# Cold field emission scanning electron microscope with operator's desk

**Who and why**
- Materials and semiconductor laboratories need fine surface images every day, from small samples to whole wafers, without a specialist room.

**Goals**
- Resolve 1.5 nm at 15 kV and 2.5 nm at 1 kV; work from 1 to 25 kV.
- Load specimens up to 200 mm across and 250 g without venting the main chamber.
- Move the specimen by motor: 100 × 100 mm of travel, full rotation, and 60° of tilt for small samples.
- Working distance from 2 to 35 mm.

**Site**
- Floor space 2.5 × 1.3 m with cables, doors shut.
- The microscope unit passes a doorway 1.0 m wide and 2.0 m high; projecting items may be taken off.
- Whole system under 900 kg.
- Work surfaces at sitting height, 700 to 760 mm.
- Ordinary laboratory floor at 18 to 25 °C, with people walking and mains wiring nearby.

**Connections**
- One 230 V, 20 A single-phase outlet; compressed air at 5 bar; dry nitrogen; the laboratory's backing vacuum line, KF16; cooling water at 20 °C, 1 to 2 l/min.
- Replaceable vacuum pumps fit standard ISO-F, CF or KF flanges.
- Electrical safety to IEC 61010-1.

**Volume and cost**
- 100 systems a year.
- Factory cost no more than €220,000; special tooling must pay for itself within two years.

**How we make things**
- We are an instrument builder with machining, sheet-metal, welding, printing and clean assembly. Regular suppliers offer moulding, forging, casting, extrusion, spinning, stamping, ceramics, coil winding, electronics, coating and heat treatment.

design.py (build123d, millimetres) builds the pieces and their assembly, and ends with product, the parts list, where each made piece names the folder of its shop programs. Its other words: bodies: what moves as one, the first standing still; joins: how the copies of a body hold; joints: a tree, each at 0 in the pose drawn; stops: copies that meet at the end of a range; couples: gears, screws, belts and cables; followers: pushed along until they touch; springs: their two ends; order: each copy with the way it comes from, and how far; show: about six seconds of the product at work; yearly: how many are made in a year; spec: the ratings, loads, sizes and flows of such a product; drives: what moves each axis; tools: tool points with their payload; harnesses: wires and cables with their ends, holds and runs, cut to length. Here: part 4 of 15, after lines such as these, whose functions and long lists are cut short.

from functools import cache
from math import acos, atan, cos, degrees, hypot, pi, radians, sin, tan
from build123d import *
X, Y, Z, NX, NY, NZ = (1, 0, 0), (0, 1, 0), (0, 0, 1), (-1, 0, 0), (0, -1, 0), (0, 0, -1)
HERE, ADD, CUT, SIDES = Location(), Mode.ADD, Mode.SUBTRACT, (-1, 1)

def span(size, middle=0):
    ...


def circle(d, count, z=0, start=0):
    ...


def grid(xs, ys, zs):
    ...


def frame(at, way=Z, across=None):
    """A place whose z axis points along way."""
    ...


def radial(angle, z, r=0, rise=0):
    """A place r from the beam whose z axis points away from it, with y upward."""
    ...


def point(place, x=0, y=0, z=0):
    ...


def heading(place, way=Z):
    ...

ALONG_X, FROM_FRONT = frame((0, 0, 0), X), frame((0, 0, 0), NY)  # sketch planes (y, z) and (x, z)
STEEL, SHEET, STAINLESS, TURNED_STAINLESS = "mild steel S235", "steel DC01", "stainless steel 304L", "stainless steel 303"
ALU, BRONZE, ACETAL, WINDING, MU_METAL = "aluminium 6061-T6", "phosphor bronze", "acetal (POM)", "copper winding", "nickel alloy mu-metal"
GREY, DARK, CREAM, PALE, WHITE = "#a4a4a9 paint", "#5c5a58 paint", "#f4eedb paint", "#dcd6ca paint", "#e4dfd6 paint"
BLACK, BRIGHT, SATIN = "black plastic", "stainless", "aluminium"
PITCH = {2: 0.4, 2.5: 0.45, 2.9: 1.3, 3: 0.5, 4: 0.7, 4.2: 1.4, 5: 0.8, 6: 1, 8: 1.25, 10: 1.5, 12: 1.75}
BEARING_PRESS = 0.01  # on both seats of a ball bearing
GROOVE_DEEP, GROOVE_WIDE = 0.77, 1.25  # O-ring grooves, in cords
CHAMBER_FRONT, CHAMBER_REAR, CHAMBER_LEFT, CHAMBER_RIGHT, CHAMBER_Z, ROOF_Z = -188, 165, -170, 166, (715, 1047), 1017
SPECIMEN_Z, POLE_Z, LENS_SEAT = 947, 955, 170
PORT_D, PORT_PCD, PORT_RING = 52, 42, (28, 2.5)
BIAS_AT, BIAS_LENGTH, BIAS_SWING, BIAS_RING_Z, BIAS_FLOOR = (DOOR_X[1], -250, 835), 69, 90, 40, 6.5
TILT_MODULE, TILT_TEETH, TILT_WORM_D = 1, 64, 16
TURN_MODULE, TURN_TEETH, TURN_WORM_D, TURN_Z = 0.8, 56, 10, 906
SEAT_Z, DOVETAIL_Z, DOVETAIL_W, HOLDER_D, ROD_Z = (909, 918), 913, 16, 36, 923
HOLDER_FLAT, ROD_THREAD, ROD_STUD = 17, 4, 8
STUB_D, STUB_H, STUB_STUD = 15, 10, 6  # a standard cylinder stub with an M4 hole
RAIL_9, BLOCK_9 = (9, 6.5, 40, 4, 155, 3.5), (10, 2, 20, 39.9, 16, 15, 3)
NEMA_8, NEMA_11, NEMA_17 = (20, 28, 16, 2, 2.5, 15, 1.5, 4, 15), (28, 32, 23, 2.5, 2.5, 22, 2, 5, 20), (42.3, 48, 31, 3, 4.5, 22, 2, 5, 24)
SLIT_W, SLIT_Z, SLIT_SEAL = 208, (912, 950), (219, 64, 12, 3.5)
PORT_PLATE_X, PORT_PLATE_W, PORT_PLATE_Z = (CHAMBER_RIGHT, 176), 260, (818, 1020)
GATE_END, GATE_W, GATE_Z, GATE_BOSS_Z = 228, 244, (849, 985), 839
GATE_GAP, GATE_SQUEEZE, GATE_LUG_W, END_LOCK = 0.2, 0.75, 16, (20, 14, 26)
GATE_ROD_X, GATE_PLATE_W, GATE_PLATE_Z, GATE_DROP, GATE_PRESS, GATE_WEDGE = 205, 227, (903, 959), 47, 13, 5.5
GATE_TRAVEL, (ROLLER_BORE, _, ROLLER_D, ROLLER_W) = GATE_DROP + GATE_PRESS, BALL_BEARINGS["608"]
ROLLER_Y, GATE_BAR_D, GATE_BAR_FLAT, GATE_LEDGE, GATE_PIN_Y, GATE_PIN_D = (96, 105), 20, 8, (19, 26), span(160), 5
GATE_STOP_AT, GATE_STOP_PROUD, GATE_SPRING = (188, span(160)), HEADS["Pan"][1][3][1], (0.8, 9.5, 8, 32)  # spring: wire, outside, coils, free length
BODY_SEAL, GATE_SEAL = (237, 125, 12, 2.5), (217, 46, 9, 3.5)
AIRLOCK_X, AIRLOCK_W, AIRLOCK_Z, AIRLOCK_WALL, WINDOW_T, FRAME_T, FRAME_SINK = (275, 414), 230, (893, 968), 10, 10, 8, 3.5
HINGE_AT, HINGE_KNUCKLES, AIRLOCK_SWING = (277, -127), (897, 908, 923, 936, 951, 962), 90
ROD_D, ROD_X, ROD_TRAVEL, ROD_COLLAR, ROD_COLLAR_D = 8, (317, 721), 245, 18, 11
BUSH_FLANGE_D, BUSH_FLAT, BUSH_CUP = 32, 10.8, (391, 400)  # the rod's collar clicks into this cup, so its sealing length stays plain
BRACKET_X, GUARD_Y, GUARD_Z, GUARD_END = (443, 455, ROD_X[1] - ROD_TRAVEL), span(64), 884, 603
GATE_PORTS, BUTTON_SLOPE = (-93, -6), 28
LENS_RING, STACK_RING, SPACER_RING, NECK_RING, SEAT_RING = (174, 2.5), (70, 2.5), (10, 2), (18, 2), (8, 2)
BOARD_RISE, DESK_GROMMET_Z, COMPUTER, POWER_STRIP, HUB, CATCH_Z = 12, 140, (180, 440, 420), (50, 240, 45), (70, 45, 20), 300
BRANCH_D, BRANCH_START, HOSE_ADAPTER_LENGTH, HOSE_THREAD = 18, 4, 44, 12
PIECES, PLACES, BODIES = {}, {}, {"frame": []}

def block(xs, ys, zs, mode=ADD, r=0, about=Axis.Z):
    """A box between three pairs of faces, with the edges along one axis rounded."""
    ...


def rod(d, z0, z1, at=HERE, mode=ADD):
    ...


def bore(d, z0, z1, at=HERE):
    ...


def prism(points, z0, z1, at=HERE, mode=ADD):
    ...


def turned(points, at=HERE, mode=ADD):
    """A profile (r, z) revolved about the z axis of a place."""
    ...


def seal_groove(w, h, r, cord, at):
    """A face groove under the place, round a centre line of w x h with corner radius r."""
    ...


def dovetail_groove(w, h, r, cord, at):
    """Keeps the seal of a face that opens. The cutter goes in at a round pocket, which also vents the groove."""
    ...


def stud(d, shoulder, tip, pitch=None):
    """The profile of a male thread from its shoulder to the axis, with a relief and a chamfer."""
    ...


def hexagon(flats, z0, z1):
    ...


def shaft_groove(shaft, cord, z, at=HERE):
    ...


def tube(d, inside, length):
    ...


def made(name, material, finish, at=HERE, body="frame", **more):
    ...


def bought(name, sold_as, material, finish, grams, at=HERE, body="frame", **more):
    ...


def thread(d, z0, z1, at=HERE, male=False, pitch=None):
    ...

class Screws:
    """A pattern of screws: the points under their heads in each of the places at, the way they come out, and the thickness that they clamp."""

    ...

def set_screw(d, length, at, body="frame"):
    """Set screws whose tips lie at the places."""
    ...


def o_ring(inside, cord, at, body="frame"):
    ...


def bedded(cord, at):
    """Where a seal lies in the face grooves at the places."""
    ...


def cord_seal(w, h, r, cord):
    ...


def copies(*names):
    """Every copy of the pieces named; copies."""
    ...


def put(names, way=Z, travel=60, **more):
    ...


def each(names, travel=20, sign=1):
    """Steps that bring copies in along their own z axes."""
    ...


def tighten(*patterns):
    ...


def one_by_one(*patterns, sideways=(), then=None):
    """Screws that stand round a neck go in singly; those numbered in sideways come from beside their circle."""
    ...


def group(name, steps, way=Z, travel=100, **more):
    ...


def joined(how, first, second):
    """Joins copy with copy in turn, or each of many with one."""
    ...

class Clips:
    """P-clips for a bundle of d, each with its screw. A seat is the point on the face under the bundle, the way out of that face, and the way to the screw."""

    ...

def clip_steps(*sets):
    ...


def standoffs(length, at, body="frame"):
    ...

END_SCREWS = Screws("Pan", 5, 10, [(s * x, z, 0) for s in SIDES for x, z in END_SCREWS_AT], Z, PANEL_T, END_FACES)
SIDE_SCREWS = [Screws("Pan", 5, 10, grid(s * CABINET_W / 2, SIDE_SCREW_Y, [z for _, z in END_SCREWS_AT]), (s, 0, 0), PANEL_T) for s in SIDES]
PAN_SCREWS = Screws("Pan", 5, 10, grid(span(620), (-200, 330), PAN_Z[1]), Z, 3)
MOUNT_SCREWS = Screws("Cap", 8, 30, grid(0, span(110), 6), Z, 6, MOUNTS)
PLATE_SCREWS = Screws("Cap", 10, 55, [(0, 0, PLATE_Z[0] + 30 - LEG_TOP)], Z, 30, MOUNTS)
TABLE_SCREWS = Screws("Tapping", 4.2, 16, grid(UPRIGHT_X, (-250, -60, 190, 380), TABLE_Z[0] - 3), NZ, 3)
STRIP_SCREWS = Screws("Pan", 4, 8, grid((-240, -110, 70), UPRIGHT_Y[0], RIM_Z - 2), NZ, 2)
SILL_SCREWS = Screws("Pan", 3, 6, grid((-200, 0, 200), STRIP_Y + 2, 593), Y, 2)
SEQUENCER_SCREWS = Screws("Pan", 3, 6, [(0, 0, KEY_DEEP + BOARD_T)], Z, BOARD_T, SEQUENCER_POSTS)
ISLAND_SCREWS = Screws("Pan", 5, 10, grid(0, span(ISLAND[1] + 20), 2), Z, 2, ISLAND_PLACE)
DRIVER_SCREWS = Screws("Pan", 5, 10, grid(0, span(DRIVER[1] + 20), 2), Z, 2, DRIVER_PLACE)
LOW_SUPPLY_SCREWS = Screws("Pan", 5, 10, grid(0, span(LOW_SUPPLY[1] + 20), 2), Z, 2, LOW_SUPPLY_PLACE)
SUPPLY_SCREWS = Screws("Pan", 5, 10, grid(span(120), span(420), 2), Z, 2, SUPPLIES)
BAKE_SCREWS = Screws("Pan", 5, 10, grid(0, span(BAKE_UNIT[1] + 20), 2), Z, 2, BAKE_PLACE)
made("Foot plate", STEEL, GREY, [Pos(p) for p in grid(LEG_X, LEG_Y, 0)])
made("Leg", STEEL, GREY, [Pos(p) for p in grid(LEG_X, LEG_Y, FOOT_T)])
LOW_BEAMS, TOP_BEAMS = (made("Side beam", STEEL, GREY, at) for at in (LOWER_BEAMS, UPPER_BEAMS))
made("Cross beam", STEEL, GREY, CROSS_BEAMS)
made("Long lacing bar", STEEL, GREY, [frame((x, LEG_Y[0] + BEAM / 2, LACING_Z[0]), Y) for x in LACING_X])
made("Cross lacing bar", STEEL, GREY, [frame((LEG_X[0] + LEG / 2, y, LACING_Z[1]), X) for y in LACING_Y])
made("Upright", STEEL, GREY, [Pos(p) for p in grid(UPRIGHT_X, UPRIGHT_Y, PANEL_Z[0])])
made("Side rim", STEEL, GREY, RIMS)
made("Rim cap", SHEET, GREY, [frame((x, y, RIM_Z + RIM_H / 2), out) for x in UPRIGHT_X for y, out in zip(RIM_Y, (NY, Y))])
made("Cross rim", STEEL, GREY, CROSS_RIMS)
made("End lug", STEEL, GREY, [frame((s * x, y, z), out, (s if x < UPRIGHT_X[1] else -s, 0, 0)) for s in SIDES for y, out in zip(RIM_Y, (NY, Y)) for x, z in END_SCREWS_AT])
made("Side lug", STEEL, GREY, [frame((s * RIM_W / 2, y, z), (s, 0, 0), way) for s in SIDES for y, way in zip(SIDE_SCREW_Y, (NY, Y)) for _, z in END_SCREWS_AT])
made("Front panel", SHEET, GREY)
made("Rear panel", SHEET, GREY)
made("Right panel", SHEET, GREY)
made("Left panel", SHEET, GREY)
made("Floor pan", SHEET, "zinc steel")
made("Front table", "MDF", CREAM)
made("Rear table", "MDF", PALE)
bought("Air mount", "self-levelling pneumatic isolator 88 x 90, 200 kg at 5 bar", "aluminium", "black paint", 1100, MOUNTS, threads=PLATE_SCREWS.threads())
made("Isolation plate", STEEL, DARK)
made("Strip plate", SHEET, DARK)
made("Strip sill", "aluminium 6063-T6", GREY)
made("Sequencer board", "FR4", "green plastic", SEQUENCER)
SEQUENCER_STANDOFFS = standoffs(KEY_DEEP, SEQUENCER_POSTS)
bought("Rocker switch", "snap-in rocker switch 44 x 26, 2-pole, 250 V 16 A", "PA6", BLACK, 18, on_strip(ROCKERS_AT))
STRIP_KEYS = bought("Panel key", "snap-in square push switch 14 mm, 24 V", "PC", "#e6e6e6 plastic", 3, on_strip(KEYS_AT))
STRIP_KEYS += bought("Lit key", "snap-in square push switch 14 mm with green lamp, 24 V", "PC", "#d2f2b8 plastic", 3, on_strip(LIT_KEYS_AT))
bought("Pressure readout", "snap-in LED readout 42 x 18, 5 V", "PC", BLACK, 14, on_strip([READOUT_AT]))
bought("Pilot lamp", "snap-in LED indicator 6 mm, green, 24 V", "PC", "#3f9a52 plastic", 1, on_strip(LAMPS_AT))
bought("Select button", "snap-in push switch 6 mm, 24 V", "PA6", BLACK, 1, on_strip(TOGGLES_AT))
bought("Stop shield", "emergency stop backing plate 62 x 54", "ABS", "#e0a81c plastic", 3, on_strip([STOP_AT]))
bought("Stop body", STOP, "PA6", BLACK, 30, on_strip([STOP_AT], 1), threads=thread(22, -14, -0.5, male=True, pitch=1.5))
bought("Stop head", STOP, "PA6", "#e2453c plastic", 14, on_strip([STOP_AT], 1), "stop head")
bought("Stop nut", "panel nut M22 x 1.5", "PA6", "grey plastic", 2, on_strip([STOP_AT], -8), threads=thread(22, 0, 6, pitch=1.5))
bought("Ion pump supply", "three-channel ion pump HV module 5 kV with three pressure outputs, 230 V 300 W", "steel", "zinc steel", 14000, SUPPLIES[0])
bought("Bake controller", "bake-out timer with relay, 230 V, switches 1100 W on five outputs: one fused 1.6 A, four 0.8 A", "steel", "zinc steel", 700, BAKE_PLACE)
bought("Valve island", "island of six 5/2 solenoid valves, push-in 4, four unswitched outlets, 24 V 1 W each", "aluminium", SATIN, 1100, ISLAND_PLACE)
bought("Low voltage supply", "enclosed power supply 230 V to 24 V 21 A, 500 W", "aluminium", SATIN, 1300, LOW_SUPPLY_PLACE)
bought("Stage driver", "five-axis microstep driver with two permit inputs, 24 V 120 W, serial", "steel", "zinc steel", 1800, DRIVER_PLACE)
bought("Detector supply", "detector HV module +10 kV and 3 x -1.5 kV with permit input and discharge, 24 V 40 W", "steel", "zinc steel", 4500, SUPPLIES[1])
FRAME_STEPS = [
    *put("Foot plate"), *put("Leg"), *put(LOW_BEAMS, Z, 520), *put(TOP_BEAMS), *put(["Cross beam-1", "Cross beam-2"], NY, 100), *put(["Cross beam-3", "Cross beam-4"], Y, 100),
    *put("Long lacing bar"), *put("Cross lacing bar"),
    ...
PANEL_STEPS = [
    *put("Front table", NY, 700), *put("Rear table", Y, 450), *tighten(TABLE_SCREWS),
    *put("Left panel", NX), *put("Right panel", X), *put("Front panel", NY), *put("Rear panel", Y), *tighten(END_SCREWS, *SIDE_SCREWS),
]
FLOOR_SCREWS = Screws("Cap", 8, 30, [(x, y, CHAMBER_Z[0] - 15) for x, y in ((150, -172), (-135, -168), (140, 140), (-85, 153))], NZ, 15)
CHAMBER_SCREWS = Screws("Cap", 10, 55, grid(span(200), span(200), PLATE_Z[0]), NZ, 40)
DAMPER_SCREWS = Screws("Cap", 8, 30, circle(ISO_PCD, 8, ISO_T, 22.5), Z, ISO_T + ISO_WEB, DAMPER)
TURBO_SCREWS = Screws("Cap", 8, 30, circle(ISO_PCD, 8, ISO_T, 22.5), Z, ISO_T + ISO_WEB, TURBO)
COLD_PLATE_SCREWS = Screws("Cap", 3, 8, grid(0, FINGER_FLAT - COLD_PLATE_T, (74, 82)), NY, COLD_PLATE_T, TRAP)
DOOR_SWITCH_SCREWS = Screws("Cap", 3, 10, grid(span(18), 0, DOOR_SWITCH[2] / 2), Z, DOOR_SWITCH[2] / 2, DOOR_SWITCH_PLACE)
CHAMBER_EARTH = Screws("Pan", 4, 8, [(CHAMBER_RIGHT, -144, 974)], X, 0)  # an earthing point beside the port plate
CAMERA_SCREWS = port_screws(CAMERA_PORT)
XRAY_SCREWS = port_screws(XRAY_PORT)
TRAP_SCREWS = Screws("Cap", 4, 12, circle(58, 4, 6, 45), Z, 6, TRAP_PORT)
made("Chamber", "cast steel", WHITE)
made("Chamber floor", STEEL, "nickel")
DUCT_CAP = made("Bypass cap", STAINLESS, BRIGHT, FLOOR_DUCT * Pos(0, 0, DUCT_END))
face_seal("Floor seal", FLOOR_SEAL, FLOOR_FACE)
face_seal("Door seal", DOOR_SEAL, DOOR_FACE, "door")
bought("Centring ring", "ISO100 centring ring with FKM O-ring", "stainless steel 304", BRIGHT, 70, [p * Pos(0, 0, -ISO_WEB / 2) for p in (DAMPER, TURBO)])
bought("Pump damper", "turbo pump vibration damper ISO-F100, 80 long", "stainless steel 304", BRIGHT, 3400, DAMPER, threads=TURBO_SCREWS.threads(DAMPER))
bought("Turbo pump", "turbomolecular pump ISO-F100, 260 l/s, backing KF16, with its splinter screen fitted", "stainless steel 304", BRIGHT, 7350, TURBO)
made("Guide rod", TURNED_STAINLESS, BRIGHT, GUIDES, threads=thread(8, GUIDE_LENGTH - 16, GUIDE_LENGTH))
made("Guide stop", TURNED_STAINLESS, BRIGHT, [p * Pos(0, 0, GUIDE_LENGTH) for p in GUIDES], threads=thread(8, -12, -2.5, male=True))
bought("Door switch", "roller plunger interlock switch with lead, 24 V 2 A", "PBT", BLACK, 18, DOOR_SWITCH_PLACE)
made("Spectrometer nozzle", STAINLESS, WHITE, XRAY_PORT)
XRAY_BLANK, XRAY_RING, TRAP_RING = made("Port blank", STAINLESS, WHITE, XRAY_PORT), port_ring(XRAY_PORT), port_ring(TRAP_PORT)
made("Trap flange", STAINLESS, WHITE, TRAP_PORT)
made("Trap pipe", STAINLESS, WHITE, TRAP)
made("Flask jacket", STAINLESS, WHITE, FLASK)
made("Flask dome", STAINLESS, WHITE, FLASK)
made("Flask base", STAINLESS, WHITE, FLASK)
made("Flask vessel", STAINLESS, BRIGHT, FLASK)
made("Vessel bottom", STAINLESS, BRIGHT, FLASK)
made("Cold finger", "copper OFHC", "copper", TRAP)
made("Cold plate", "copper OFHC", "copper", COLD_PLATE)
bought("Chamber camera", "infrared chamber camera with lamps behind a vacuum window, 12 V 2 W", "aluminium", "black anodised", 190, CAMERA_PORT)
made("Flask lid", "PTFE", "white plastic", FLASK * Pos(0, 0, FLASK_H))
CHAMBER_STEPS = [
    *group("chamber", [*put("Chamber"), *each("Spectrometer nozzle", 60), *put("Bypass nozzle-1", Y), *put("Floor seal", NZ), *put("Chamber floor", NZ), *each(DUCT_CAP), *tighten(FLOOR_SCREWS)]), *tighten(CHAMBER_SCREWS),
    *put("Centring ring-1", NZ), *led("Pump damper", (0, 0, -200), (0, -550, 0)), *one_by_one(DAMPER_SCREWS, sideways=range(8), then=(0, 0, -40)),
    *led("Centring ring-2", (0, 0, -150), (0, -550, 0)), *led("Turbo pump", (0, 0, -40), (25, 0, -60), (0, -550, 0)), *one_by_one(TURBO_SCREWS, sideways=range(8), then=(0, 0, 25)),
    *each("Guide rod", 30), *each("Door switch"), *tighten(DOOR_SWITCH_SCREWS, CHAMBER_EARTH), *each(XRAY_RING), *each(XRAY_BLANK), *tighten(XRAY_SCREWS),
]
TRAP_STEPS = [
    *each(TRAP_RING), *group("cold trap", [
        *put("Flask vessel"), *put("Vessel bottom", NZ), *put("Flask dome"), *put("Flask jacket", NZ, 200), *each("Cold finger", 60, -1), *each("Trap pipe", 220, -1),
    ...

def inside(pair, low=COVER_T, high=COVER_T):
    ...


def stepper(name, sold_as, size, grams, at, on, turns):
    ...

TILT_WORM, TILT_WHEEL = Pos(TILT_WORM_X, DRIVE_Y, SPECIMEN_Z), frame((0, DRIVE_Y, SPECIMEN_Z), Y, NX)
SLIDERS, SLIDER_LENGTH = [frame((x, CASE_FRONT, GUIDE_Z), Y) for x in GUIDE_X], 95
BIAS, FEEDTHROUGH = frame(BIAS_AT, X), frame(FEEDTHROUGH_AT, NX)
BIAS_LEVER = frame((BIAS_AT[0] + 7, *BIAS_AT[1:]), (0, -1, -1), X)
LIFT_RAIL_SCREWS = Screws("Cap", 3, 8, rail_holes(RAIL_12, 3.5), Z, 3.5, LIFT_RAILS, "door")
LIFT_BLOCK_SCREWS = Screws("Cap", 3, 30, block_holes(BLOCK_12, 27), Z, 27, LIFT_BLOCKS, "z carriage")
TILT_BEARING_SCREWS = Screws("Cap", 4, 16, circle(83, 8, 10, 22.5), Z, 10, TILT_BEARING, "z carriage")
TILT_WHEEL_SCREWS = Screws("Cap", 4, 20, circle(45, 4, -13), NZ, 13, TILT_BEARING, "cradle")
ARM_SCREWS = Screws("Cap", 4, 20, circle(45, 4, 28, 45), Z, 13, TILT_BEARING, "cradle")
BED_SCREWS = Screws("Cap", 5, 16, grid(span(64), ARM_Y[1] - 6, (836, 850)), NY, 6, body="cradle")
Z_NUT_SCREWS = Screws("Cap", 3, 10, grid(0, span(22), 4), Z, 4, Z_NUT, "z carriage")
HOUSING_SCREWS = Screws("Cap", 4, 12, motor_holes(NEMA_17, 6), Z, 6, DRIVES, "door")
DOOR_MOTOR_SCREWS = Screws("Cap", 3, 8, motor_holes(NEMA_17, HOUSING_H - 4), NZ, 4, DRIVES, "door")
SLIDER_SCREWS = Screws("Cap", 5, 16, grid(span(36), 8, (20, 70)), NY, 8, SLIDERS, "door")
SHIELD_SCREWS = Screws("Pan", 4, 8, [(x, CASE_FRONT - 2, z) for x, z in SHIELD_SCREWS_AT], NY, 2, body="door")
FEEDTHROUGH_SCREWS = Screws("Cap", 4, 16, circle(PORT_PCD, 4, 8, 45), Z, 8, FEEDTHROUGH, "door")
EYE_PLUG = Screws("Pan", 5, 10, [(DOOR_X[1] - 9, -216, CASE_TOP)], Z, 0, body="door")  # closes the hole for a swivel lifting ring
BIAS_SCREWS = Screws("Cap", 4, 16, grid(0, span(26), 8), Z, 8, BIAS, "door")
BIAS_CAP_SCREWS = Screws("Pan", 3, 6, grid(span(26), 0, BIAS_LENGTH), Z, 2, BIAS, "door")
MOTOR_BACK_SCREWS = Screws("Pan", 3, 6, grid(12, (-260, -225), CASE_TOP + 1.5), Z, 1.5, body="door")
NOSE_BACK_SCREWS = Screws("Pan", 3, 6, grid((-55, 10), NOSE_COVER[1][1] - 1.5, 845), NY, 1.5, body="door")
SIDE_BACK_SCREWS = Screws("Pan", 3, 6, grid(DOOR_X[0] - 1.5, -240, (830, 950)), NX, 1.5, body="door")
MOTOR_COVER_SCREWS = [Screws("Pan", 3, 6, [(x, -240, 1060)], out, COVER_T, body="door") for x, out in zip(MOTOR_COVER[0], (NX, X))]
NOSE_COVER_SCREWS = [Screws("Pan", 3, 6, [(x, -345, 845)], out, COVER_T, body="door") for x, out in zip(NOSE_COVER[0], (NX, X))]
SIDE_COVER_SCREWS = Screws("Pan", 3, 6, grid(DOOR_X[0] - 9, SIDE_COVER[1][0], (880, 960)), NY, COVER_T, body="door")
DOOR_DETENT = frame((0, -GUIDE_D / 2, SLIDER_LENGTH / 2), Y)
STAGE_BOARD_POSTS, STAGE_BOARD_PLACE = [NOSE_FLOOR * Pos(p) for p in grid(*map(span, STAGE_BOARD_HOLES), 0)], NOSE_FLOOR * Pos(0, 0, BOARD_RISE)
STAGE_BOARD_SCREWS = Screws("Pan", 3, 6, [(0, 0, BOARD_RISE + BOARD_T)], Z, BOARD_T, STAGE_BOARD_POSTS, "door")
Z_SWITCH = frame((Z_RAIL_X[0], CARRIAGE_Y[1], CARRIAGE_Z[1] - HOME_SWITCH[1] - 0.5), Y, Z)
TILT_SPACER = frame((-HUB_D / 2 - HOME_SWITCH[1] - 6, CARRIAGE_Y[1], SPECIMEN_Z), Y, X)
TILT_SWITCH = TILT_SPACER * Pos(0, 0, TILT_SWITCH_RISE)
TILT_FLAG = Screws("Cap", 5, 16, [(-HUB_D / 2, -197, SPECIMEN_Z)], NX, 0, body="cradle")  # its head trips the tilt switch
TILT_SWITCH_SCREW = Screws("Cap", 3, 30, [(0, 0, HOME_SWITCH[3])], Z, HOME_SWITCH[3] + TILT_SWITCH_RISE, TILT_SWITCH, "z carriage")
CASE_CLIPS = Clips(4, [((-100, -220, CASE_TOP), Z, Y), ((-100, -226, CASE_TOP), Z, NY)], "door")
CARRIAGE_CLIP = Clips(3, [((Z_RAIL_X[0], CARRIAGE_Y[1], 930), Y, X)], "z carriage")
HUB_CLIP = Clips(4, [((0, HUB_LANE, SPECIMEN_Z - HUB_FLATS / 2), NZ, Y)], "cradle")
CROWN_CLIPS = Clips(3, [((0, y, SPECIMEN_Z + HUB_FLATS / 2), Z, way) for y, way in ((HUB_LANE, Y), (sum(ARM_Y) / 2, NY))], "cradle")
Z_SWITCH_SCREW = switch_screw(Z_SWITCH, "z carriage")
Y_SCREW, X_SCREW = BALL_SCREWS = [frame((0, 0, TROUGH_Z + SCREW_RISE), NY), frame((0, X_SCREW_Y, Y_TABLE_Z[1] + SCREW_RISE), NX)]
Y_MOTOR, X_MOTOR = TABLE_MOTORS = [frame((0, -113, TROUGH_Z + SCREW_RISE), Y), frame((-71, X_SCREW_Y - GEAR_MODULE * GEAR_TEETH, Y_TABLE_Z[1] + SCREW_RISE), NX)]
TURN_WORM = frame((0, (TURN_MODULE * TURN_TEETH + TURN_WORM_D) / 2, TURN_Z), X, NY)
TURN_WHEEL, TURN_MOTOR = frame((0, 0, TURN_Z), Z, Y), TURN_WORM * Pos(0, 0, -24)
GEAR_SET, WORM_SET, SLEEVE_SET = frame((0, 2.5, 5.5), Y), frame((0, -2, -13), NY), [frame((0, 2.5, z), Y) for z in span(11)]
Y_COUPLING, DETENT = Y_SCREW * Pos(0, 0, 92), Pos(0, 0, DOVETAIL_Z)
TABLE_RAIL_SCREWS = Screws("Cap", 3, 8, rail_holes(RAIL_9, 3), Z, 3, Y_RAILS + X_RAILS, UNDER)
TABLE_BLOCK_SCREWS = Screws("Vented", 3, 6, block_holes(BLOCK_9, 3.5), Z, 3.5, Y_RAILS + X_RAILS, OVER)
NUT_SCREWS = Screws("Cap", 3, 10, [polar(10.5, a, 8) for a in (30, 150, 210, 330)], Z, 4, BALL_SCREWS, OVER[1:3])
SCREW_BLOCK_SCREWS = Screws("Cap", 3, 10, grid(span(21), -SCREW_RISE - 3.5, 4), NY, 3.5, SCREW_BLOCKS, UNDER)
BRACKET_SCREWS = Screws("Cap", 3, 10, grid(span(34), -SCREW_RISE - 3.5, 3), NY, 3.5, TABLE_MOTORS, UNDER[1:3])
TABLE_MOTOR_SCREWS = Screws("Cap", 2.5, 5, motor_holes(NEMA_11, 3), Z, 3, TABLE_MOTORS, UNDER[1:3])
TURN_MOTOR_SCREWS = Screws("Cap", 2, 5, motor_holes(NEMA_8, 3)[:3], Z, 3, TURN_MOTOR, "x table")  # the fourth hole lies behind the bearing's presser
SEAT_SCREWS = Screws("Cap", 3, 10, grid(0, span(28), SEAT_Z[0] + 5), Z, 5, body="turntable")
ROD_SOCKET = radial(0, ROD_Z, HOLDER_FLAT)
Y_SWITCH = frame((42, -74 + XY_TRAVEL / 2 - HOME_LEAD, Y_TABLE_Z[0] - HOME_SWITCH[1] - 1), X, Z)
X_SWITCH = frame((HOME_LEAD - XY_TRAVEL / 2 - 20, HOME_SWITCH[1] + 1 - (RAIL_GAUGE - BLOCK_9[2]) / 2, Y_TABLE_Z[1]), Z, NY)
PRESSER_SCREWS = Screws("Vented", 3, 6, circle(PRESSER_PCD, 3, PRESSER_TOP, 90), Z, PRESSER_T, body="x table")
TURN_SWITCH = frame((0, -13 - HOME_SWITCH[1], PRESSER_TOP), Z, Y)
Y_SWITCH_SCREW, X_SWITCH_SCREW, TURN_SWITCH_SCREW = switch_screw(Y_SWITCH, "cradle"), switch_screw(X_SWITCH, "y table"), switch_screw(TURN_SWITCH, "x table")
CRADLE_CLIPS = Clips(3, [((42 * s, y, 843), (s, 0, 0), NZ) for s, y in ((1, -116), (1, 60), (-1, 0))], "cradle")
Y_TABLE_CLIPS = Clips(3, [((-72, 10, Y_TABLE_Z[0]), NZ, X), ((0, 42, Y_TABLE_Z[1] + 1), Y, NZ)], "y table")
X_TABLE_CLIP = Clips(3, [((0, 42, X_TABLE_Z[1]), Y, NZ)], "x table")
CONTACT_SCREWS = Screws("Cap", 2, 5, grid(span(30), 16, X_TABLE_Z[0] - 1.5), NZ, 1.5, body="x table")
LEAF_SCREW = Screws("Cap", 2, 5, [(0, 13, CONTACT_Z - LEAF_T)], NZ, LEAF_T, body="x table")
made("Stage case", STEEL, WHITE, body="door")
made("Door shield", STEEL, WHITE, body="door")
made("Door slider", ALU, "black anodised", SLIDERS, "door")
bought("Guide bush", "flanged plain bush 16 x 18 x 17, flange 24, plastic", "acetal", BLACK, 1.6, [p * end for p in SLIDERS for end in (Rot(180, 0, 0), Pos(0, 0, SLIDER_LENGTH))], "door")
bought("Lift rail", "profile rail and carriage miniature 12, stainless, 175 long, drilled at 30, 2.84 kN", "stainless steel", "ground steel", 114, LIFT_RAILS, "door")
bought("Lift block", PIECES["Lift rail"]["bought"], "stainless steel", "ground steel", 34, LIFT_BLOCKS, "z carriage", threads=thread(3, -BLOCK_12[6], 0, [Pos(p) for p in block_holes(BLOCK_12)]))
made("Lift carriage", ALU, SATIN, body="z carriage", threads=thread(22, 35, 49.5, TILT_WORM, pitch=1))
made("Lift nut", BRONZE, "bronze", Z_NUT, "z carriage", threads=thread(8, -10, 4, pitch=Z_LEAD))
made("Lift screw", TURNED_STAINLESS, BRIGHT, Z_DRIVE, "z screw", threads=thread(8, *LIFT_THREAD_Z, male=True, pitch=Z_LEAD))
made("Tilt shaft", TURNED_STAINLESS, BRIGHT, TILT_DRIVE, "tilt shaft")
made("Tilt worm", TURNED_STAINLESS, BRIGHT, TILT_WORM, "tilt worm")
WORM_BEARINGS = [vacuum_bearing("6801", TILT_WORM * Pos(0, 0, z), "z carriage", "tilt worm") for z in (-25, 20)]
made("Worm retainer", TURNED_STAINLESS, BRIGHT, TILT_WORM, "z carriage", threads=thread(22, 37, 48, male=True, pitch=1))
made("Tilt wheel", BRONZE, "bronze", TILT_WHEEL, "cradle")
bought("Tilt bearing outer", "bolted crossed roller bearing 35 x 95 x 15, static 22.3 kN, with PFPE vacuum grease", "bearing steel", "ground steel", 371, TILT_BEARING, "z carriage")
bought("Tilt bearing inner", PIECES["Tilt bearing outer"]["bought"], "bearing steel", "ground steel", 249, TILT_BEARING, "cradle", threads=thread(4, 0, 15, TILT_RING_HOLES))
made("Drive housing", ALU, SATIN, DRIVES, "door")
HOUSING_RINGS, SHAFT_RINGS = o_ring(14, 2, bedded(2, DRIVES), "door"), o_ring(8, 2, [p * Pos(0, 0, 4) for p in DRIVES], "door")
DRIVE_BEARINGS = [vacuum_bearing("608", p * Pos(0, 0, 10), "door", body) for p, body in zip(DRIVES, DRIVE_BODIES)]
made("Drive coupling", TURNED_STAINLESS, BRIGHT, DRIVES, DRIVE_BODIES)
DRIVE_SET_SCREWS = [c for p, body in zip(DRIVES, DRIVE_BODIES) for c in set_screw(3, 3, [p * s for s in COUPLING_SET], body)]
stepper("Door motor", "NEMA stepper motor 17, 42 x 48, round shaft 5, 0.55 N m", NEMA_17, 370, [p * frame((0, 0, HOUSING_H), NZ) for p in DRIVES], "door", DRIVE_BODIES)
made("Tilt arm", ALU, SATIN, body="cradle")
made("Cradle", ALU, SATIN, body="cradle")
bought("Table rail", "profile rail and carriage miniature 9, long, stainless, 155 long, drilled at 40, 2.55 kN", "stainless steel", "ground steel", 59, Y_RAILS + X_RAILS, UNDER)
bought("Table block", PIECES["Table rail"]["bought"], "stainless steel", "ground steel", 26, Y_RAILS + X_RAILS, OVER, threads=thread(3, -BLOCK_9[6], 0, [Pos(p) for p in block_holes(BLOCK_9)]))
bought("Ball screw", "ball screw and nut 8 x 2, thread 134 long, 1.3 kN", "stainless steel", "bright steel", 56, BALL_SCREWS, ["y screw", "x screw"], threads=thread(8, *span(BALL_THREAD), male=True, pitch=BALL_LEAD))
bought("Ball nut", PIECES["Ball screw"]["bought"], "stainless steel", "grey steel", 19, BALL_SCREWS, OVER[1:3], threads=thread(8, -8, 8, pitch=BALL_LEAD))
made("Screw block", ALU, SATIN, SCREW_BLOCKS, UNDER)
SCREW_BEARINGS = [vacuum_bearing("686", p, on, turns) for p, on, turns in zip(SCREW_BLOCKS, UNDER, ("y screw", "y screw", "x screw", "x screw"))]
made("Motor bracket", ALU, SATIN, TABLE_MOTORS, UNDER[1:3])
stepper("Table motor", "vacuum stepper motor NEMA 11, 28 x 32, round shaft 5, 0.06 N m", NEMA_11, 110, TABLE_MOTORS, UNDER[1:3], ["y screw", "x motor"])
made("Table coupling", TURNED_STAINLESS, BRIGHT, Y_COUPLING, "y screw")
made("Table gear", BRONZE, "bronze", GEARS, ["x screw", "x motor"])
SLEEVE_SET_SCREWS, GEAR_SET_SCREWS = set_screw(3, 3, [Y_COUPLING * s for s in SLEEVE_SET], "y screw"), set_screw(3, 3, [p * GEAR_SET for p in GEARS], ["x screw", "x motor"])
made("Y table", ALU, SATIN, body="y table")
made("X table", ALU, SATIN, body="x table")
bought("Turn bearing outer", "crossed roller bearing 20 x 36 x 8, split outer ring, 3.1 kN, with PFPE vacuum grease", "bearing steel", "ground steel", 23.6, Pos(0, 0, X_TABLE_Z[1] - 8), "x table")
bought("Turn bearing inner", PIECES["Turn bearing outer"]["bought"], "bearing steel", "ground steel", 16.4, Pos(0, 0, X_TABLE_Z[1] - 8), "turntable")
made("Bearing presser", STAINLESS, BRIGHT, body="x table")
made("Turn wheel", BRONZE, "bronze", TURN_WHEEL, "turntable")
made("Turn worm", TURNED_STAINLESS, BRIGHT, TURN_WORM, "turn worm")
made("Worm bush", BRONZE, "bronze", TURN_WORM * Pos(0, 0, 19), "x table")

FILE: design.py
WORM_SET_SCREW = set_screw(3, 3, TURN_WORM * WORM_SET, "turn worm")
stepper("Turn motor", "vacuum stepper motor NEMA 8, 20 x 28, round shaft 4, 0.016 N m", NEMA_8, 60, TURN_MOTOR, "x table", "turn worm")
made("Dovetail seat", "PEEK", "#b8a583 plastic", body="turntable")
PLUNGER = ("Ball plunger", "stainless ball plunger M4 x 9", "stainless steel", BRIGHT, 0.7)
SEAT_PLUNGER = bought(*PLUNGER, DETENT, "turntable", threads=thread(4, -9, -0.3, male=True))
DOOR_PLUNGERS = bought(*PLUNGER, [p * DOOR_DETENT for p in SLIDERS], "door", threads=PIECES["Ball plunger"]["threads"])
made("Seat pin", BRONZE, "bronze", body="turntable", threads=thread(4, DOVETAIL_Z - 11, DOVETAIL_Z - 0.2))
made("Contact block", "PEEK", "#b8a583 plastic", body="x table")
made("Contact leaf", BRONZE, "bronze", body="x table", flexible=True)
HOME_SWITCHES = {"Z": Z_SWITCH, "T": TILT_SWITCH, "Y": Y_SWITCH, "X": X_SWITCH, "R": TURN_SWITCH}
bought("Home switch", "two-wire proximity switch for vacuum 19 x 8 x 5, 5 V, PTFE leads", "PEEK", "#3a3a3c plastic", 2, list(HOME_SWITCHES.values()), ["z carriage", "z carriage", "cradle", "y table", "x table"])
bought("Switch spacer", "spacer sleeve 6 x 3.2 x 18, stainless", "stainless steel 304", BRIGHT, 3, TILT_SPACER, "z carriage")
made("Specimen holder", ALU, SATIN, body="turntable", threads=thread(4, 2 * PITCH[4], STUB_STUD, Pos(0, 0, SPECIMEN_Z - STUB_H), male=True) + thread(ROD_THREAD, -ROD_STUD - 1.5, 0, ROD_SOCKET))
made("Specimen stub", ALU, SATIN, Pos(0, 0, SPECIMEN_Z), "turntable", threads=thread(4, -STUB_H, -2.5))
made("Motor cover", SHEET, WHITE, body="door")
made("Motor cover back", SHEET, WHITE, body="door")
made("Nose cover", SHEET, WHITE, body="door")
made("Nose chassis", SHEET, WHITE, body="door")
made("Stage board", "FR4", "green plastic", STAGE_BOARD_PLACE, "door")
STAGE_STANDOFFS = standoffs(BOARD_RISE, STAGE_BOARD_POSTS, "door")
made("Connector cover", SHEET, WHITE, body="door")
made("Connector bracket", SHEET, "zinc steel", body="door")
bought("Stage feedthrough", "multi-pin vacuum feedthrough on a four-bolt flange, 28 pins, 2 A", "stainless steel 304", BRIGHT, 190, FEEDTHROUGH, "door", threads=thread(23, 14, 26, male=True, pitch=1))
bought("Stage plug", "angled circular plug M23, 28 pins, 2 A", "zinc alloy", "nickel", 110, FEEDTHROUGH, "door", threads=thread(23, 16, 26, pitch=1))
made("Bias post", TURNED_STAINLESS, BRIGHT, BIAS, "door", threads=thread(8, 0, BIAS_FLOOR))
bought("Bias feedthrough", "vacuum feedthrough M8, 3 kV, with two moulded leads", "silicone", BLACK, 14, BIAS, "door", threads=thread(8, 0, 8, male=True))
BIAS_RING = o_ring(36, 2, BIAS * Pos(0, 0, BIAS_RING_Z), "door")
made("Bias cap", ALU, WHITE, BIAS, "door")
made("Bias cover", ALU, WHITE, BIAS, "bias cover", threads=thread(6, 20, 26, BIAS.inverse() * BIAS_LEVER))
made("Bias lever", TURNED_STAINLESS, BRIGHT, BIAS_LEVER, "bias cover", threads=thread(6, 17.5, 30, male=True))


def half(pattern, k):
    """The step that tightens the Y axis's (0) or the X axis's (1) screws of a pattern."""
    count = len(pattern.copies) // 2
    return each(pattern.copies[k * count:(k + 1) * count], pattern.length + 1)


def pair(name, k):
    return copies(name)[2 * k:2 * k + 2]


def rail_screws(screws, holes, blocks, shift):
    """Some holes of two rails get their screws while carriages are run aside."""
    some = [copy for k, copy in enumerate(screws) if k % (len(screws) // 2) in holes]
    return [{**step, **({"aside": dict.fromkeys(blocks, shift)} if blocks else {})} for step in each(some)]


def rail_steps(k, way):
    count, blocks = RAIL_9[3], pair("Table block", k)
    screws = TABLE_RAIL_SCREWS.copies[2 * count * k:2 * count * (k + 1)]
    return [*put((pair("Table rail", k), blocks)), *rail_screws(screws, range(count // 2), blocks, [45 * v for v in way]), *rail_screws(screws, range(count // 2, count), blocks, [-45 * v for v in way])]


def screw_steps(k):
    """A ball screw goes through its table's lug and takes its bearings and blocks."""
    way, back = heading(BALL_SCREWS[k]), heading(BALL_SCREWS[k], NZ)
    return [*put([f"Ball screw-{k + 1}", f"Ball nut-{k + 1}"], way, 200), *half(NUT_SCREWS, k), *put(SCREW_BEARINGS[2 * k], way), *put(SCREW_BEARINGS[2 * k + 1], back), *each(pair("Screw block", k), 60)]


def motor_steps(k):
    return [*put(f"Motor bracket-{k + 1}"), *put([f"Table motor-{k + 1}", f"Table motor shaft-{k + 1}"], heading(TABLE_MOTORS[k], NZ)), *half(TABLE_MOTOR_SCREWS, k)]


STAGE_JOINS = [
    *joined("press", "Guide bush", "Door slider"), *joined("press", "Worm bush", "X table"),
    *joined("press", "Turn bearing inner", "Turn wheel"), *joined("snap", "Specimen holder", SEAT_PLUNGER),
    *joined("press", "Seat pin", "Dovetail seat"), *joined("press", STAGE_STANDOFFS, "Nose chassis"),
    *joined("press", "Bearing 686 outer", "Screw block"), *joined("press", "Bearing 686 inner", "Ball screw"),
    *joined("press", "Bearing 6801 outer", "Lift carriage"), *joined("press", "Bearing 6801 inner", "Tilt worm"),
    *joined("press", [outer for outer, _ in DRIVE_BEARINGS], "Drive housing"), *joined("press", [inner for _, inner in DRIVE_BEARINGS], copies("Tilt shaft", "Lift screw")),
]
LIFT_RAIL_STEPS = [
    *rail_screws(LIFT_RAIL_SCREWS.copies, (0, 1, 2), copies("Lift block")[::2], (0, 0, 50)), *rail_screws(LIFT_RAIL_SCREWS.copies, (3,), [], None),
    *rail_screws(LIFT_RAIL_SCREWS.copies, (4, 5), copies("Lift block")[1::2], (0, 0, -50)),
]
CRADLE_STEPS = [
    *put("Cradle"), *rail_steps(0, Y),
    *group("y table", [*put("Y table"), *screw_steps(0), *put("Table coupling", NY), *group("y motor", motor_steps(0), NY), *each(SLEEVE_SET_SCREWS, 5)]),
    *half(TABLE_BLOCK_SCREWS, 0), *half(SCREW_BLOCK_SCREWS, 0), *half(BRACKET_SCREWS, 0), *rail_steps(1, X),
    *group("x table", [
        *put("X table"), *put("Worm bush", X), *screw_steps(1),
        *put("Contact block", NZ), *tighten(CONTACT_SCREWS), *put("Contact leaf", NZ), *tighten(LEAF_SCREW),
    ]), *half(TABLE_BLOCK_SCREWS, 1), *half(SCREW_BLOCK_SCREWS, 1), *put(("Turn bearing outer", "Turn bearing inner")), *put("Bearing presser"), *tighten(PRESSER_SCREWS),
    *group("x motor", motor_steps(1)), *half(BRACKET_SCREWS, 1), *put("Table gear-1", NX), *put("Table gear-2", NX), *each(GEAR_SET_SCREWS),
    *each(copies("Home switch")[2:]), *tighten(Y_SWITCH_SCREW, X_SWITCH_SCREW, TURN_SWITCH_SCREW), *clip_steps(CRADLE_CLIPS, Y_TABLE_CLIPS, X_TABLE_CLIP),
    *put("Turn worm", NX), *put(("Turn motor", "Turn motor shaft"), NX), *tighten(TURN_MOTOR_SCREWS), *each(WORM_SET_SCREW),
    *put("Turn wheel", Z, 30, lead=pi * TURN_TEETH * TURN_WORM_D, at=[0, 0, TURN_Z]),
    *group("seat", [*put("Dovetail seat"), *put("Seat pin", NZ), *put(SEAT_PLUNGER)]), *tighten(SEAT_SCREWS),
    *group("tilt arm", [*put("Tilt arm"), *clip_steps(HUB_CLIP, CROWN_CLIPS), *tighten(TILT_FLAG)], NY), *tighten(BED_SCREWS),
]
CARRIAGE_STEPS = [
    *put("Lift carriage"), *put(WORM_BEARINGS[0], Z, 90), *put("Tilt worm", Z, 90), *put(WORM_BEARINGS[1]), *put("Worm retainer"),
    *group("tilt wheel", [*put(("Tilt bearing outer", "Tilt bearing inner")), *put("Tilt wheel", NY), *tighten(TILT_WHEEL_SCREWS)], Y, 40, lead=pi * TILT_TEETH * TILT_WORM_D, at=point(TILT_WHEEL)),
    *tighten(TILT_BEARING_SCREWS), *put("Lift nut", NZ), *tighten(Z_NUT_SCREWS),
    *each("Switch spacer"), *each(copies("Home switch")[:2]), *tighten(Z_SWITCH_SCREW, TILT_SWITCH_SCREW), *clip_steps(CARRIAGE_CLIP),
]
STAGE_STEPS = [
    *group("stage", [
        *put("Stage case"), *put("Door seal", Y), *put(("Lift rail", "Lift block"), Y, 100), *LIFT_RAIL_STEPS, *group("lift carriage", CARRIAGE_STEPS, Y), *tighten(LIFT_BLOCK_SCREWS),
        *put(("Tilt shaft", "Lift screw"), Z, 220), *put(HOUSING_RINGS), *group("drive housings", [*put("Drive housing"), *put(SHAFT_RINGS, NZ)]), *one_by_one(HOUSING_SCREWS, sideways=(3, 5)),
        *put(DRIVE_BEARINGS[0]), *put(DRIVE_BEARINGS[1]), *put("Drive coupling"), *put(("Door motor", "Door motor shaft")), *one_by_one(DOOR_MOTOR_SCREWS, sideways=range(8)), *each(DRIVE_SET_SCREWS),
        *group("cradle", CRADLE_STEPS, Y), *tighten(ARM_SCREWS), *put("Specimen holder", X), *put("Specimen stub"),
        *put("Door slider", NZ), *tighten(SLIDER_SCREWS), *each("Guide bush"), *put("Door shield", NY), *tighten(SHIELD_SCREWS, EYE_PLUG),
        *put("Motor cover back", Z, 150), *tighten(MOTOR_BACK_SCREWS), *put("Motor cover", NY, 80), *tighten(*MOTOR_COVER_SCREWS),
        *group("nose", [*put("Nose chassis"), *put(STAGE_STANDOFFS, NZ), *put("Stage board"), *tighten(STAGE_BOARD_SCREWS)], NY),
        *tighten(NOSE_BACK_SCREWS), *put(DOOR_PLUNGERS, NZ), *clip_steps(CASE_CLIPS),
        *each(o_ring(*PORT_RING, bedded(PORT_RING[1], FEEDTHROUGH), "door")), *put("Stage feedthrough", NX), *tighten(FEEDTHROUGH_SCREWS),
        *put("Connector bracket", NX), *tighten(SIDE_BACK_SCREWS), *put("Stage plug", NX), *put("Connector cover", NX, 90), *tighten(SIDE_COVER_SCREWS),
        *put("Nose cover", Z, 80), *tighten(*NOSE_COVER_SCREWS),
        *each(o_ring(14, 2, bedded(2, BIAS), "door")), *put("Bias post", X), *tighten(BIAS_SCREWS), *put(BIAS_RING, X), *put(o_ring(*SEAT_RING, bedded(SEAT_RING[1], BIAS * Pos(0, 0, 8)), "door"), X, 80),
        *put("Bias feedthrough", X, 100), *put("Bias cover", X, 80), *each("Bias lever"), *put("Bias cap", X), *tighten(BIAS_CAP_SCREWS),
    ], NY, 600), *each("Guide stop"),
]


# ---------------------------------------------------------------- Airlock

AIRLOCK_MIDDLE, WINDOW_X, AIRLOCK_END = sum(AIRLOCK_Z) / 2, AIRLOCK_X[1] - WINDOW_T, AIRLOCK_X[1] + FRAME_T
WINDOW_SEAL = (181, 46, 10, 2.5)

SLIT_FACE, BODY_FACE = frame((CHAMBER_RIGHT, 0, sum(SLIT_Z) / 2), X), frame((PORT_PLATE_X[1], 0, 914.5), X)
AIRLOCK_FACE, WINDOW_FACE = frame((AIRLOCK_X[0], 0, AIRLOCK_MIDDLE), X), frame((WINDOW_X, 0, AIRLOCK_MIDDLE), X)
GATE_FACE, GATE_CYLINDER = frame((PORT_PLATE_X[1] + GATE_SEAL[3] * (1 - GROOVE_DEEP) - GATE_SQUEEZE, 0, sum(SLIT_Z) / 2), NX), Pos(GATE_ROD_X, 0, GATE_BOSS_Z)
GATE_AXLE = Pos(GATE_ROD_X, 0, sum(SLIT_Z) / 2)
GATE_RAMP, GATE_BAR, GATE_ROD_SEAT = GATE_AXLE * Rot(0, GATE_WEDGE, 0), GATE_AXLE * frame((0, 0, 0), Y), GATE_AXLE * Pos(0, 0, -GATE_BAR_FLAT)
GATE_PINS = [GATE_RAMP * Pos(0, y, 0) for y in GATE_PIN_Y]
GATE_STOPS = Screws("Pan", 3, 6, grid(*GATE_STOP_AT, GATE_PLATE_Z[1]), Z, 0, body="gate")  # their heads meet the roof of the body
ROLLER_PLACES = [GATE_AXLE * frame((0, s * y, 0), (0, s, 0)) for s in SIDES for y in ROLLER_Y]
ROD_AXIS, HINGE = frame((0, 0, ROD_Z), X), Pos(*HINGE_AT, 0)
GUARDS = [frame((BRACKET_X[1], y, GUARD_Z), X) for y in GUARD_Y]
BRACKET_SET, ROD_DETENT = frame((sum(BRACKET_X[:2]) / 2, 0, ROD_Z + 7)), frame((sum(BUSH_CUP) / 2, 0, ROD_Z + ROD_COLLAR_D / 2), NZ)
BUTTON_FACE = frame((215, 0, 1016), (sin(radians(BUTTON_SLOPE)), 0, cos(radians(BUTTON_SLOPE))))
BUTTONS = [BUTTON_FACE * Pos(p) for p in grid(span(30), span(19), 0)]

AIRLOCK_PORT, ROD_SWITCH = frame((250, 85, AIRLOCK_Z[0]), NZ), frame((WINDOW_X - 20, 0, AIRLOCK_Z[0]), NZ, NX)
BUTTON_OUTLET, AIRLOCK_GAUGE = frame((200, 48, 1004), Y), frame((252, 45, AIRLOCK_Z[0]), NZ)
GATE_SWITCHES = [GATE_CYLINDER * frame((x, 16.5, z), Y) for x, z in zip(span(12), (-22, -22 - GATE_TRAVEL))]
AIRLOCK_CLIP = Clips(4, [((335, -55, AIRLOCK_Z[0]), NZ, NX)], "airlock")
PORT_PLATE_SCREWS = Screws("Cap", 6, 20, grid(PORT_PLATE_X[1], span(236), (828, 1009)), X, 10)
GATE_BODY_SCREWS = Screws("Cap", 5, 16, grid(PORT_PLATE_X[1] + 9, span(200), (842, 994)), X, 9)
GATE_CYLINDER_SCREWS = Screws("Cap", 4, 100, grid(span(26), span(26), -93), NZ, 93, GATE_CYLINDER)
FRAME_SCREWS = Screws("Cap", 3, 10, [*grid(AIRLOCK_END - FRAME_SINK, span(214), span(58, AIRLOCK_MIDDLE)), *grid(AIRLOCK_END - FRAME_SINK, span(72), span(65, AIRLOCK_MIDDLE))], X, FRAME_T - FRAME_SINK, body="airlock")
HINGE_BLOCK_SCREWS = Screws("Cap", 4, 20, grid((246, 260), -AIRLOCK_W / 2 - 14, (904, 956)), NY, 14)
HINGE_LEAF_SCREWS = Screws("Cap", 4, 20, grid(300, -AIRLOCK_W / 2 - 14, (915, 944)), NY, 14, body="airlock")
GUARD_SCREWS = Screws("Cap", 3, 10, [(0, 0, GUARD_END - BRACKET_X[1] + 5)], Z, 5, GUARDS, "airlock")
BUTTON_FOOT_SCREWS = Screws("Cap", 4, 12, grid(206, span(30), GATE_Z[1] + 6), Z, 6)
BUTTON_BOX_SCREWS = [Screws("Cap", 3, 8, grid((198, 216), s * 48, GATE_Z[1] + 5), (0, s, 0), 2) for s in SIDES]


def make_port_plate():
    with BuildPart() as plate:
        block(PORT_PLATE_X, span(PORT_PLATE_W), PORT_PLATE_Z, r=12, about=Axis.X)
        block(PORT_PLATE_X, span(SLIT_W), SLIT_Z, CUT, 6, Axis.X)
        seal_groove(*BODY_SEAL, BODY_FACE)
        PORT_PLATE_SCREWS.clear()
        GATE_BODY_SCREWS.tap(past=4)
    return plate.part


def make_gate_body():
    x, track, room = PORT_PLATE_X[1], GATE_ROD_X + ROLLER_D / 2, (GATE_PLATE_Z[0] - GATE_DROP - 0.5, GATE_PLATE_Z[1] + GATE_STOP_PROUD)
    with BuildPart() as body:
        block((x, x + 9), span(GATE_W), (835, 1002), r=2, about=Axis.X)
        side = [(22, GATE_BOSS_Z), (32, GATE_Z[0], 11), (GATE_W / 2, GATE_Z[0], 2), (GATE_W / 2, GATE_Z[1], 2)]  # the cylinder's boss runs out in slopes
        prism([*side, *[(-p[0], *p[1:]) for p in side[::-1]]], x, GATE_END, ALONG_X)
        block((GATE_END, AIRLOCK_X[0]), span(AIRLOCK_W), AIRLOCK_Z, r=6, about=Axis.X)
        block((x, track), span(GATE_PLATE_W + 1), room, CUT, 6, Axis.X)
        block((x, track + 2), span(SLIT_W), room, CUT, 7, Axis.X)
        block((x, AIRLOCK_X[0]), span(SLIT_W), SLIT_Z, CUT, 7, Axis.X)
        dovetail_groove(*SLIT_SEAL, AIRLOCK_FACE)
        bore(10.2, 0, 20, GATE_CYLINDER)
        shaft_groove(10, 2, 9, GATE_CYLINDER)
        bore(HOSE_THREAD, AIRLOCK_Z[0] - SLIT_Z[0], 0, [AIRLOCK_PORT, AIRLOCK_GAUGE])  # to pump, vent and measure the airlock
        for pattern in (GATE_CYLINDER_SCREWS, HINGE_BLOCK_SCREWS, BUTTON_FOOT_SCREWS, SENSOR_CAP_SCREWS):
            pattern.tap(HERE)
        GATE_BODY_SCREWS.clear()
    return body.part


def make_gate():
    back, side, (low, high), track = -ROLLER_D / 2, GATE_RAMP * FROM_FRONT, GATE_LEDGE, SLIT_W / 2
    with BuildPart() as gate:
        block((PORT_PLATE_X[1] + GATE_GAP, GATE_ROD_X), span(GATE_PLATE_W), GATE_PLATE_Z, r=7, about=Axis.X)
        split(bisect_by=Plane(GATE_RAMP * frame((back, 0, 0), NX)))
        for y in GATE_PIN_Y:
            prism([(back - 1, low), (7, low), (7, high), (back - 1, high)], *span(GATE_LUG_W, y), side)
        for ys in ((-GATE_PLATE_W, -track), (track, GATE_PLATE_W)):  # room for the outer rollers, which run on the body
            prism([(back - 1.5, -40), (0, -40), (0, 40), (back - 1.5, 40)], *ys, side, CUT)
        dovetail_groove(*GATE_SEAL, GATE_FACE)
        bore(4, low, high, GATE_PINS)
        GATE_STOPS.tap()
    return gate.part


def make_gate_bar():
    r, journal, shoulder, end = GATE_BAR_D / 2, (ROLLER_BORE + BEARING_PRESS) / 2, ROLLER_Y[0], ROLLER_Y[1] + ROLLER_W + 0.5
    side = [(r, shoulder - 1), (5.5, shoulder - 1), (5.5, shoulder), (journal, shoulder), (journal, end - 0.5), (journal - 0.5, end), (0, end)]
    pins, seat = [GATE_BAR.inverse() * p for p in GATE_PINS], GATE_BAR.inverse() * GATE_ROD_SEAT
    with BuildPart() as bar:
        turned([*side, *[(x, -z) for x, z in side[::-1]]])
        bore(GATE_PIN_D + 0.2, -r, r, pins)
        for s in SIDES:
            bore(11, s * GATE_BAR_FLAT, s * (r + 1), pins)
        bore(8, -r, GATE_BAR_D, seat)
        bore(11, -r, 0, seat)
    return bar.part


def make_roller_spacer():
    return tube(11, ROLLER_BORE + 0.1, ROLLER_Y[1] - ROLLER_Y[0] - ROLLER_W)


def make_gate_pin():  # guides the gate on the bar, and pulls it off its seat and down
    r, head = GATE_PIN_D / 2, -GATE_BAR_FLAT - GATE_PRESS
    with BuildPart() as pin:
        turned([(0, head - 4), (4.5, head - 4), (4.5, head), (r, head), (r, GATE_LEDGE[0]), *stud(4, GATE_LEDGE[0], GATE_LEDGE[1])])
        prism([p[:2] for p in circle(2.5 / cos(radians(30)), 6)], head - 4, head - 2, mode=CUT)
    return pin.part


def make_gate_spring():
    wire, outside, *_ = GATE_SPRING
    return tube(outside, outside - 2 * wire, GATE_LEDGE[0] - GATE_BAR_FLAT)


def make_airlock_gauge():
    with BuildPart() as gauge:
        rod(HOSE_THREAD, -8, 0)
        hexagon(19, 0, 7)
        rod(24, 7, 45)
        bore(6, -8, 12)
    return gauge.part


def make_slit_seal():
    return cord_seal(*SLIT_SEAL)


def make_body_seal():
    return cord_seal(*BODY_SEAL)


def make_gate_seal():
    return cord_seal(*GATE_SEAL)


def make_window_seal():
    return cord_seal(*WINDOW_SEAL)


def make_gate_cylinder():
    with BuildPart() as cylinder:
        block(span(39.5), span(39.5), (-99, 0), r=4)
        for x in span(12):
            for y in span(37):
                block(span(4, x), span(4, y), (-99, 0), CUT)
        with Locations(*[GATE_CYLINDER.inverse() * at * Pos(0, 0, 2) for at in GATE_SWITCHES]):  # two reed switches lie in these grooves
            Box(4, 22, 4)
        block(span(END_LOCK[0]), (-39.5 / 2 - END_LOCK[1], 0), (-2 - END_LOCK[2], -2), r=3, about=Axis.Y)  # the lock's pin springs into the rod, and only opening air lifts it
        bore(25, -28 - GATE_TRAVEL, -16)
        bore(10.1, -16, 0)
        bore(5, 14, 20, [radial(0, z) for z in GATE_PORTS])
        GATE_CYLINDER_SCREWS.clear(sink=6, d=4.2)
    return cylinder.part


def make_gate_piston():
    tip = point(GATE_ROD_SEAT)[2] - GATE_BOSS_Z
    with BuildPart() as piston:
        turned([(0, -28), (12.45, -28), (12.45, -16), (5, -16), (5, tip), *stud(8, tip, tip + 14)])
    return piston.part


SENSOR_CAP = frame((203, -GATE_W / 2, 908), NY)
SENSOR_CAP_SCREWS = Screws("Pan", 3, 6, circle(24, 4, 3, 45), Z, 3, SENSOR_CAP)


def make_sensor_cap():
    with BuildPart() as cap:
        rod(34, 0, 3)
        SENSOR_CAP_SCREWS.clear()
    return cap.part


def make_airlock_box():
    zs = inside(AIRLOCK_Z, AIRLOCK_WALL, AIRLOCK_WALL)
    with BuildPart() as box:
        block(AIRLOCK_X, span(AIRLOCK_W), AIRLOCK_Z, r=6, about=Axis.X)
        block((AIRLOCK_X[0], WINDOW_X - 13), span(AIRLOCK_W - 2 * AIRLOCK_WALL), zs, CUT, 11, Axis.X)
        block(AIRLOCK_X, span(172), span(37, AIRLOCK_MIDDLE), CUT, 6, Axis.X)
        block((WINDOW_X, AIRLOCK_X[1]), span(194), zs, CUT, 8, Axis.X)
        seal_groove(*WINDOW_SEAL, WINDOW_FACE)
        FRAME_SCREWS.tap()
        HINGE_LEAF_SCREWS.tap()
        bore(8, -AIRLOCK_WALL, 0, ROD_SWITCH)
        AIRLOCK_CLIP.screws.tap(HERE)
    return box.part


def make_rod_switch():  # senses the rod's collar when the rod is right out
    with BuildPart() as switch:
        rod(8, -24, 0)
        hexagon(13, 0, 7)
    return switch.part


def make_airlock_window():
    with BuildPart() as window:
        block((WINDOW_X, AIRLOCK_X[1]), span(193.5), span(54.5, AIRLOCK_MIDDLE), r=8, about=Axis.X)
        bore(16.1, WINDOW_X, AIRLOCK_END, ROD_AXIS)
        bore(20, WINDOW_X, WINDOW_X + 1.5 * GROOVE_DEEP, ROD_AXIS)  # for the bush's O-ring
    return window.part


def make_window_frame():
    with BuildPart() as rim:
        block((AIRLOCK_X[1], AIRLOCK_END), span(AIRLOCK_W), AIRLOCK_Z, r=6, about=Axis.X)
        block((AIRLOCK_X[1], AIRLOCK_END), span(184), span(47, AIRLOCK_MIDDLE), CUT, 6, Axis.X)
        FRAME_SCREWS.clear(sink=FRAME_SINK)
    return rim.part


ROD_RINGS_X = (428, 438)


def make_rod_bush():
    with BuildPart() as bush:
        turned([(ROD_D / 2, BUSH_CUP[0]), (BUSH_FLANGE_D / 2, BUSH_CUP[0]), (BUSH_FLANGE_D / 2, WINDOW_X), (8, WINDOW_X), (8, BRACKET_X[0] - 0.6), (7.4, BRACKET_X[0]), (7, BRACKET_X[0]), (7, BRACKET_X[1]), (ROD_D / 2, BRACKET_X[1])])
        block(span(BUSH_FLANGE_D), (-BUSH_FLANGE_D, -BUSH_FLAT), (BUSH_CUP[0], WINDOW_X), CUT)  # the box's ledge keeps it from turning
        bore(ROD_COLLAR_D + 0.3, *BUSH_CUP)
        bore(4, -12, 2, ROD_AXIS.inverse() * ROD_DETENT)
        for x in ROD_RINGS_X:
            shaft_groove(ROD_D, 2, x)
    return bush.part


def make_bush_nut():
    with BuildPart() as nut:
        rod(26, 0, 14)
        block(span(24), span(26), (0, 14), Mode.INTERSECT)
        bore(16, 0, 14)
    return nut.part
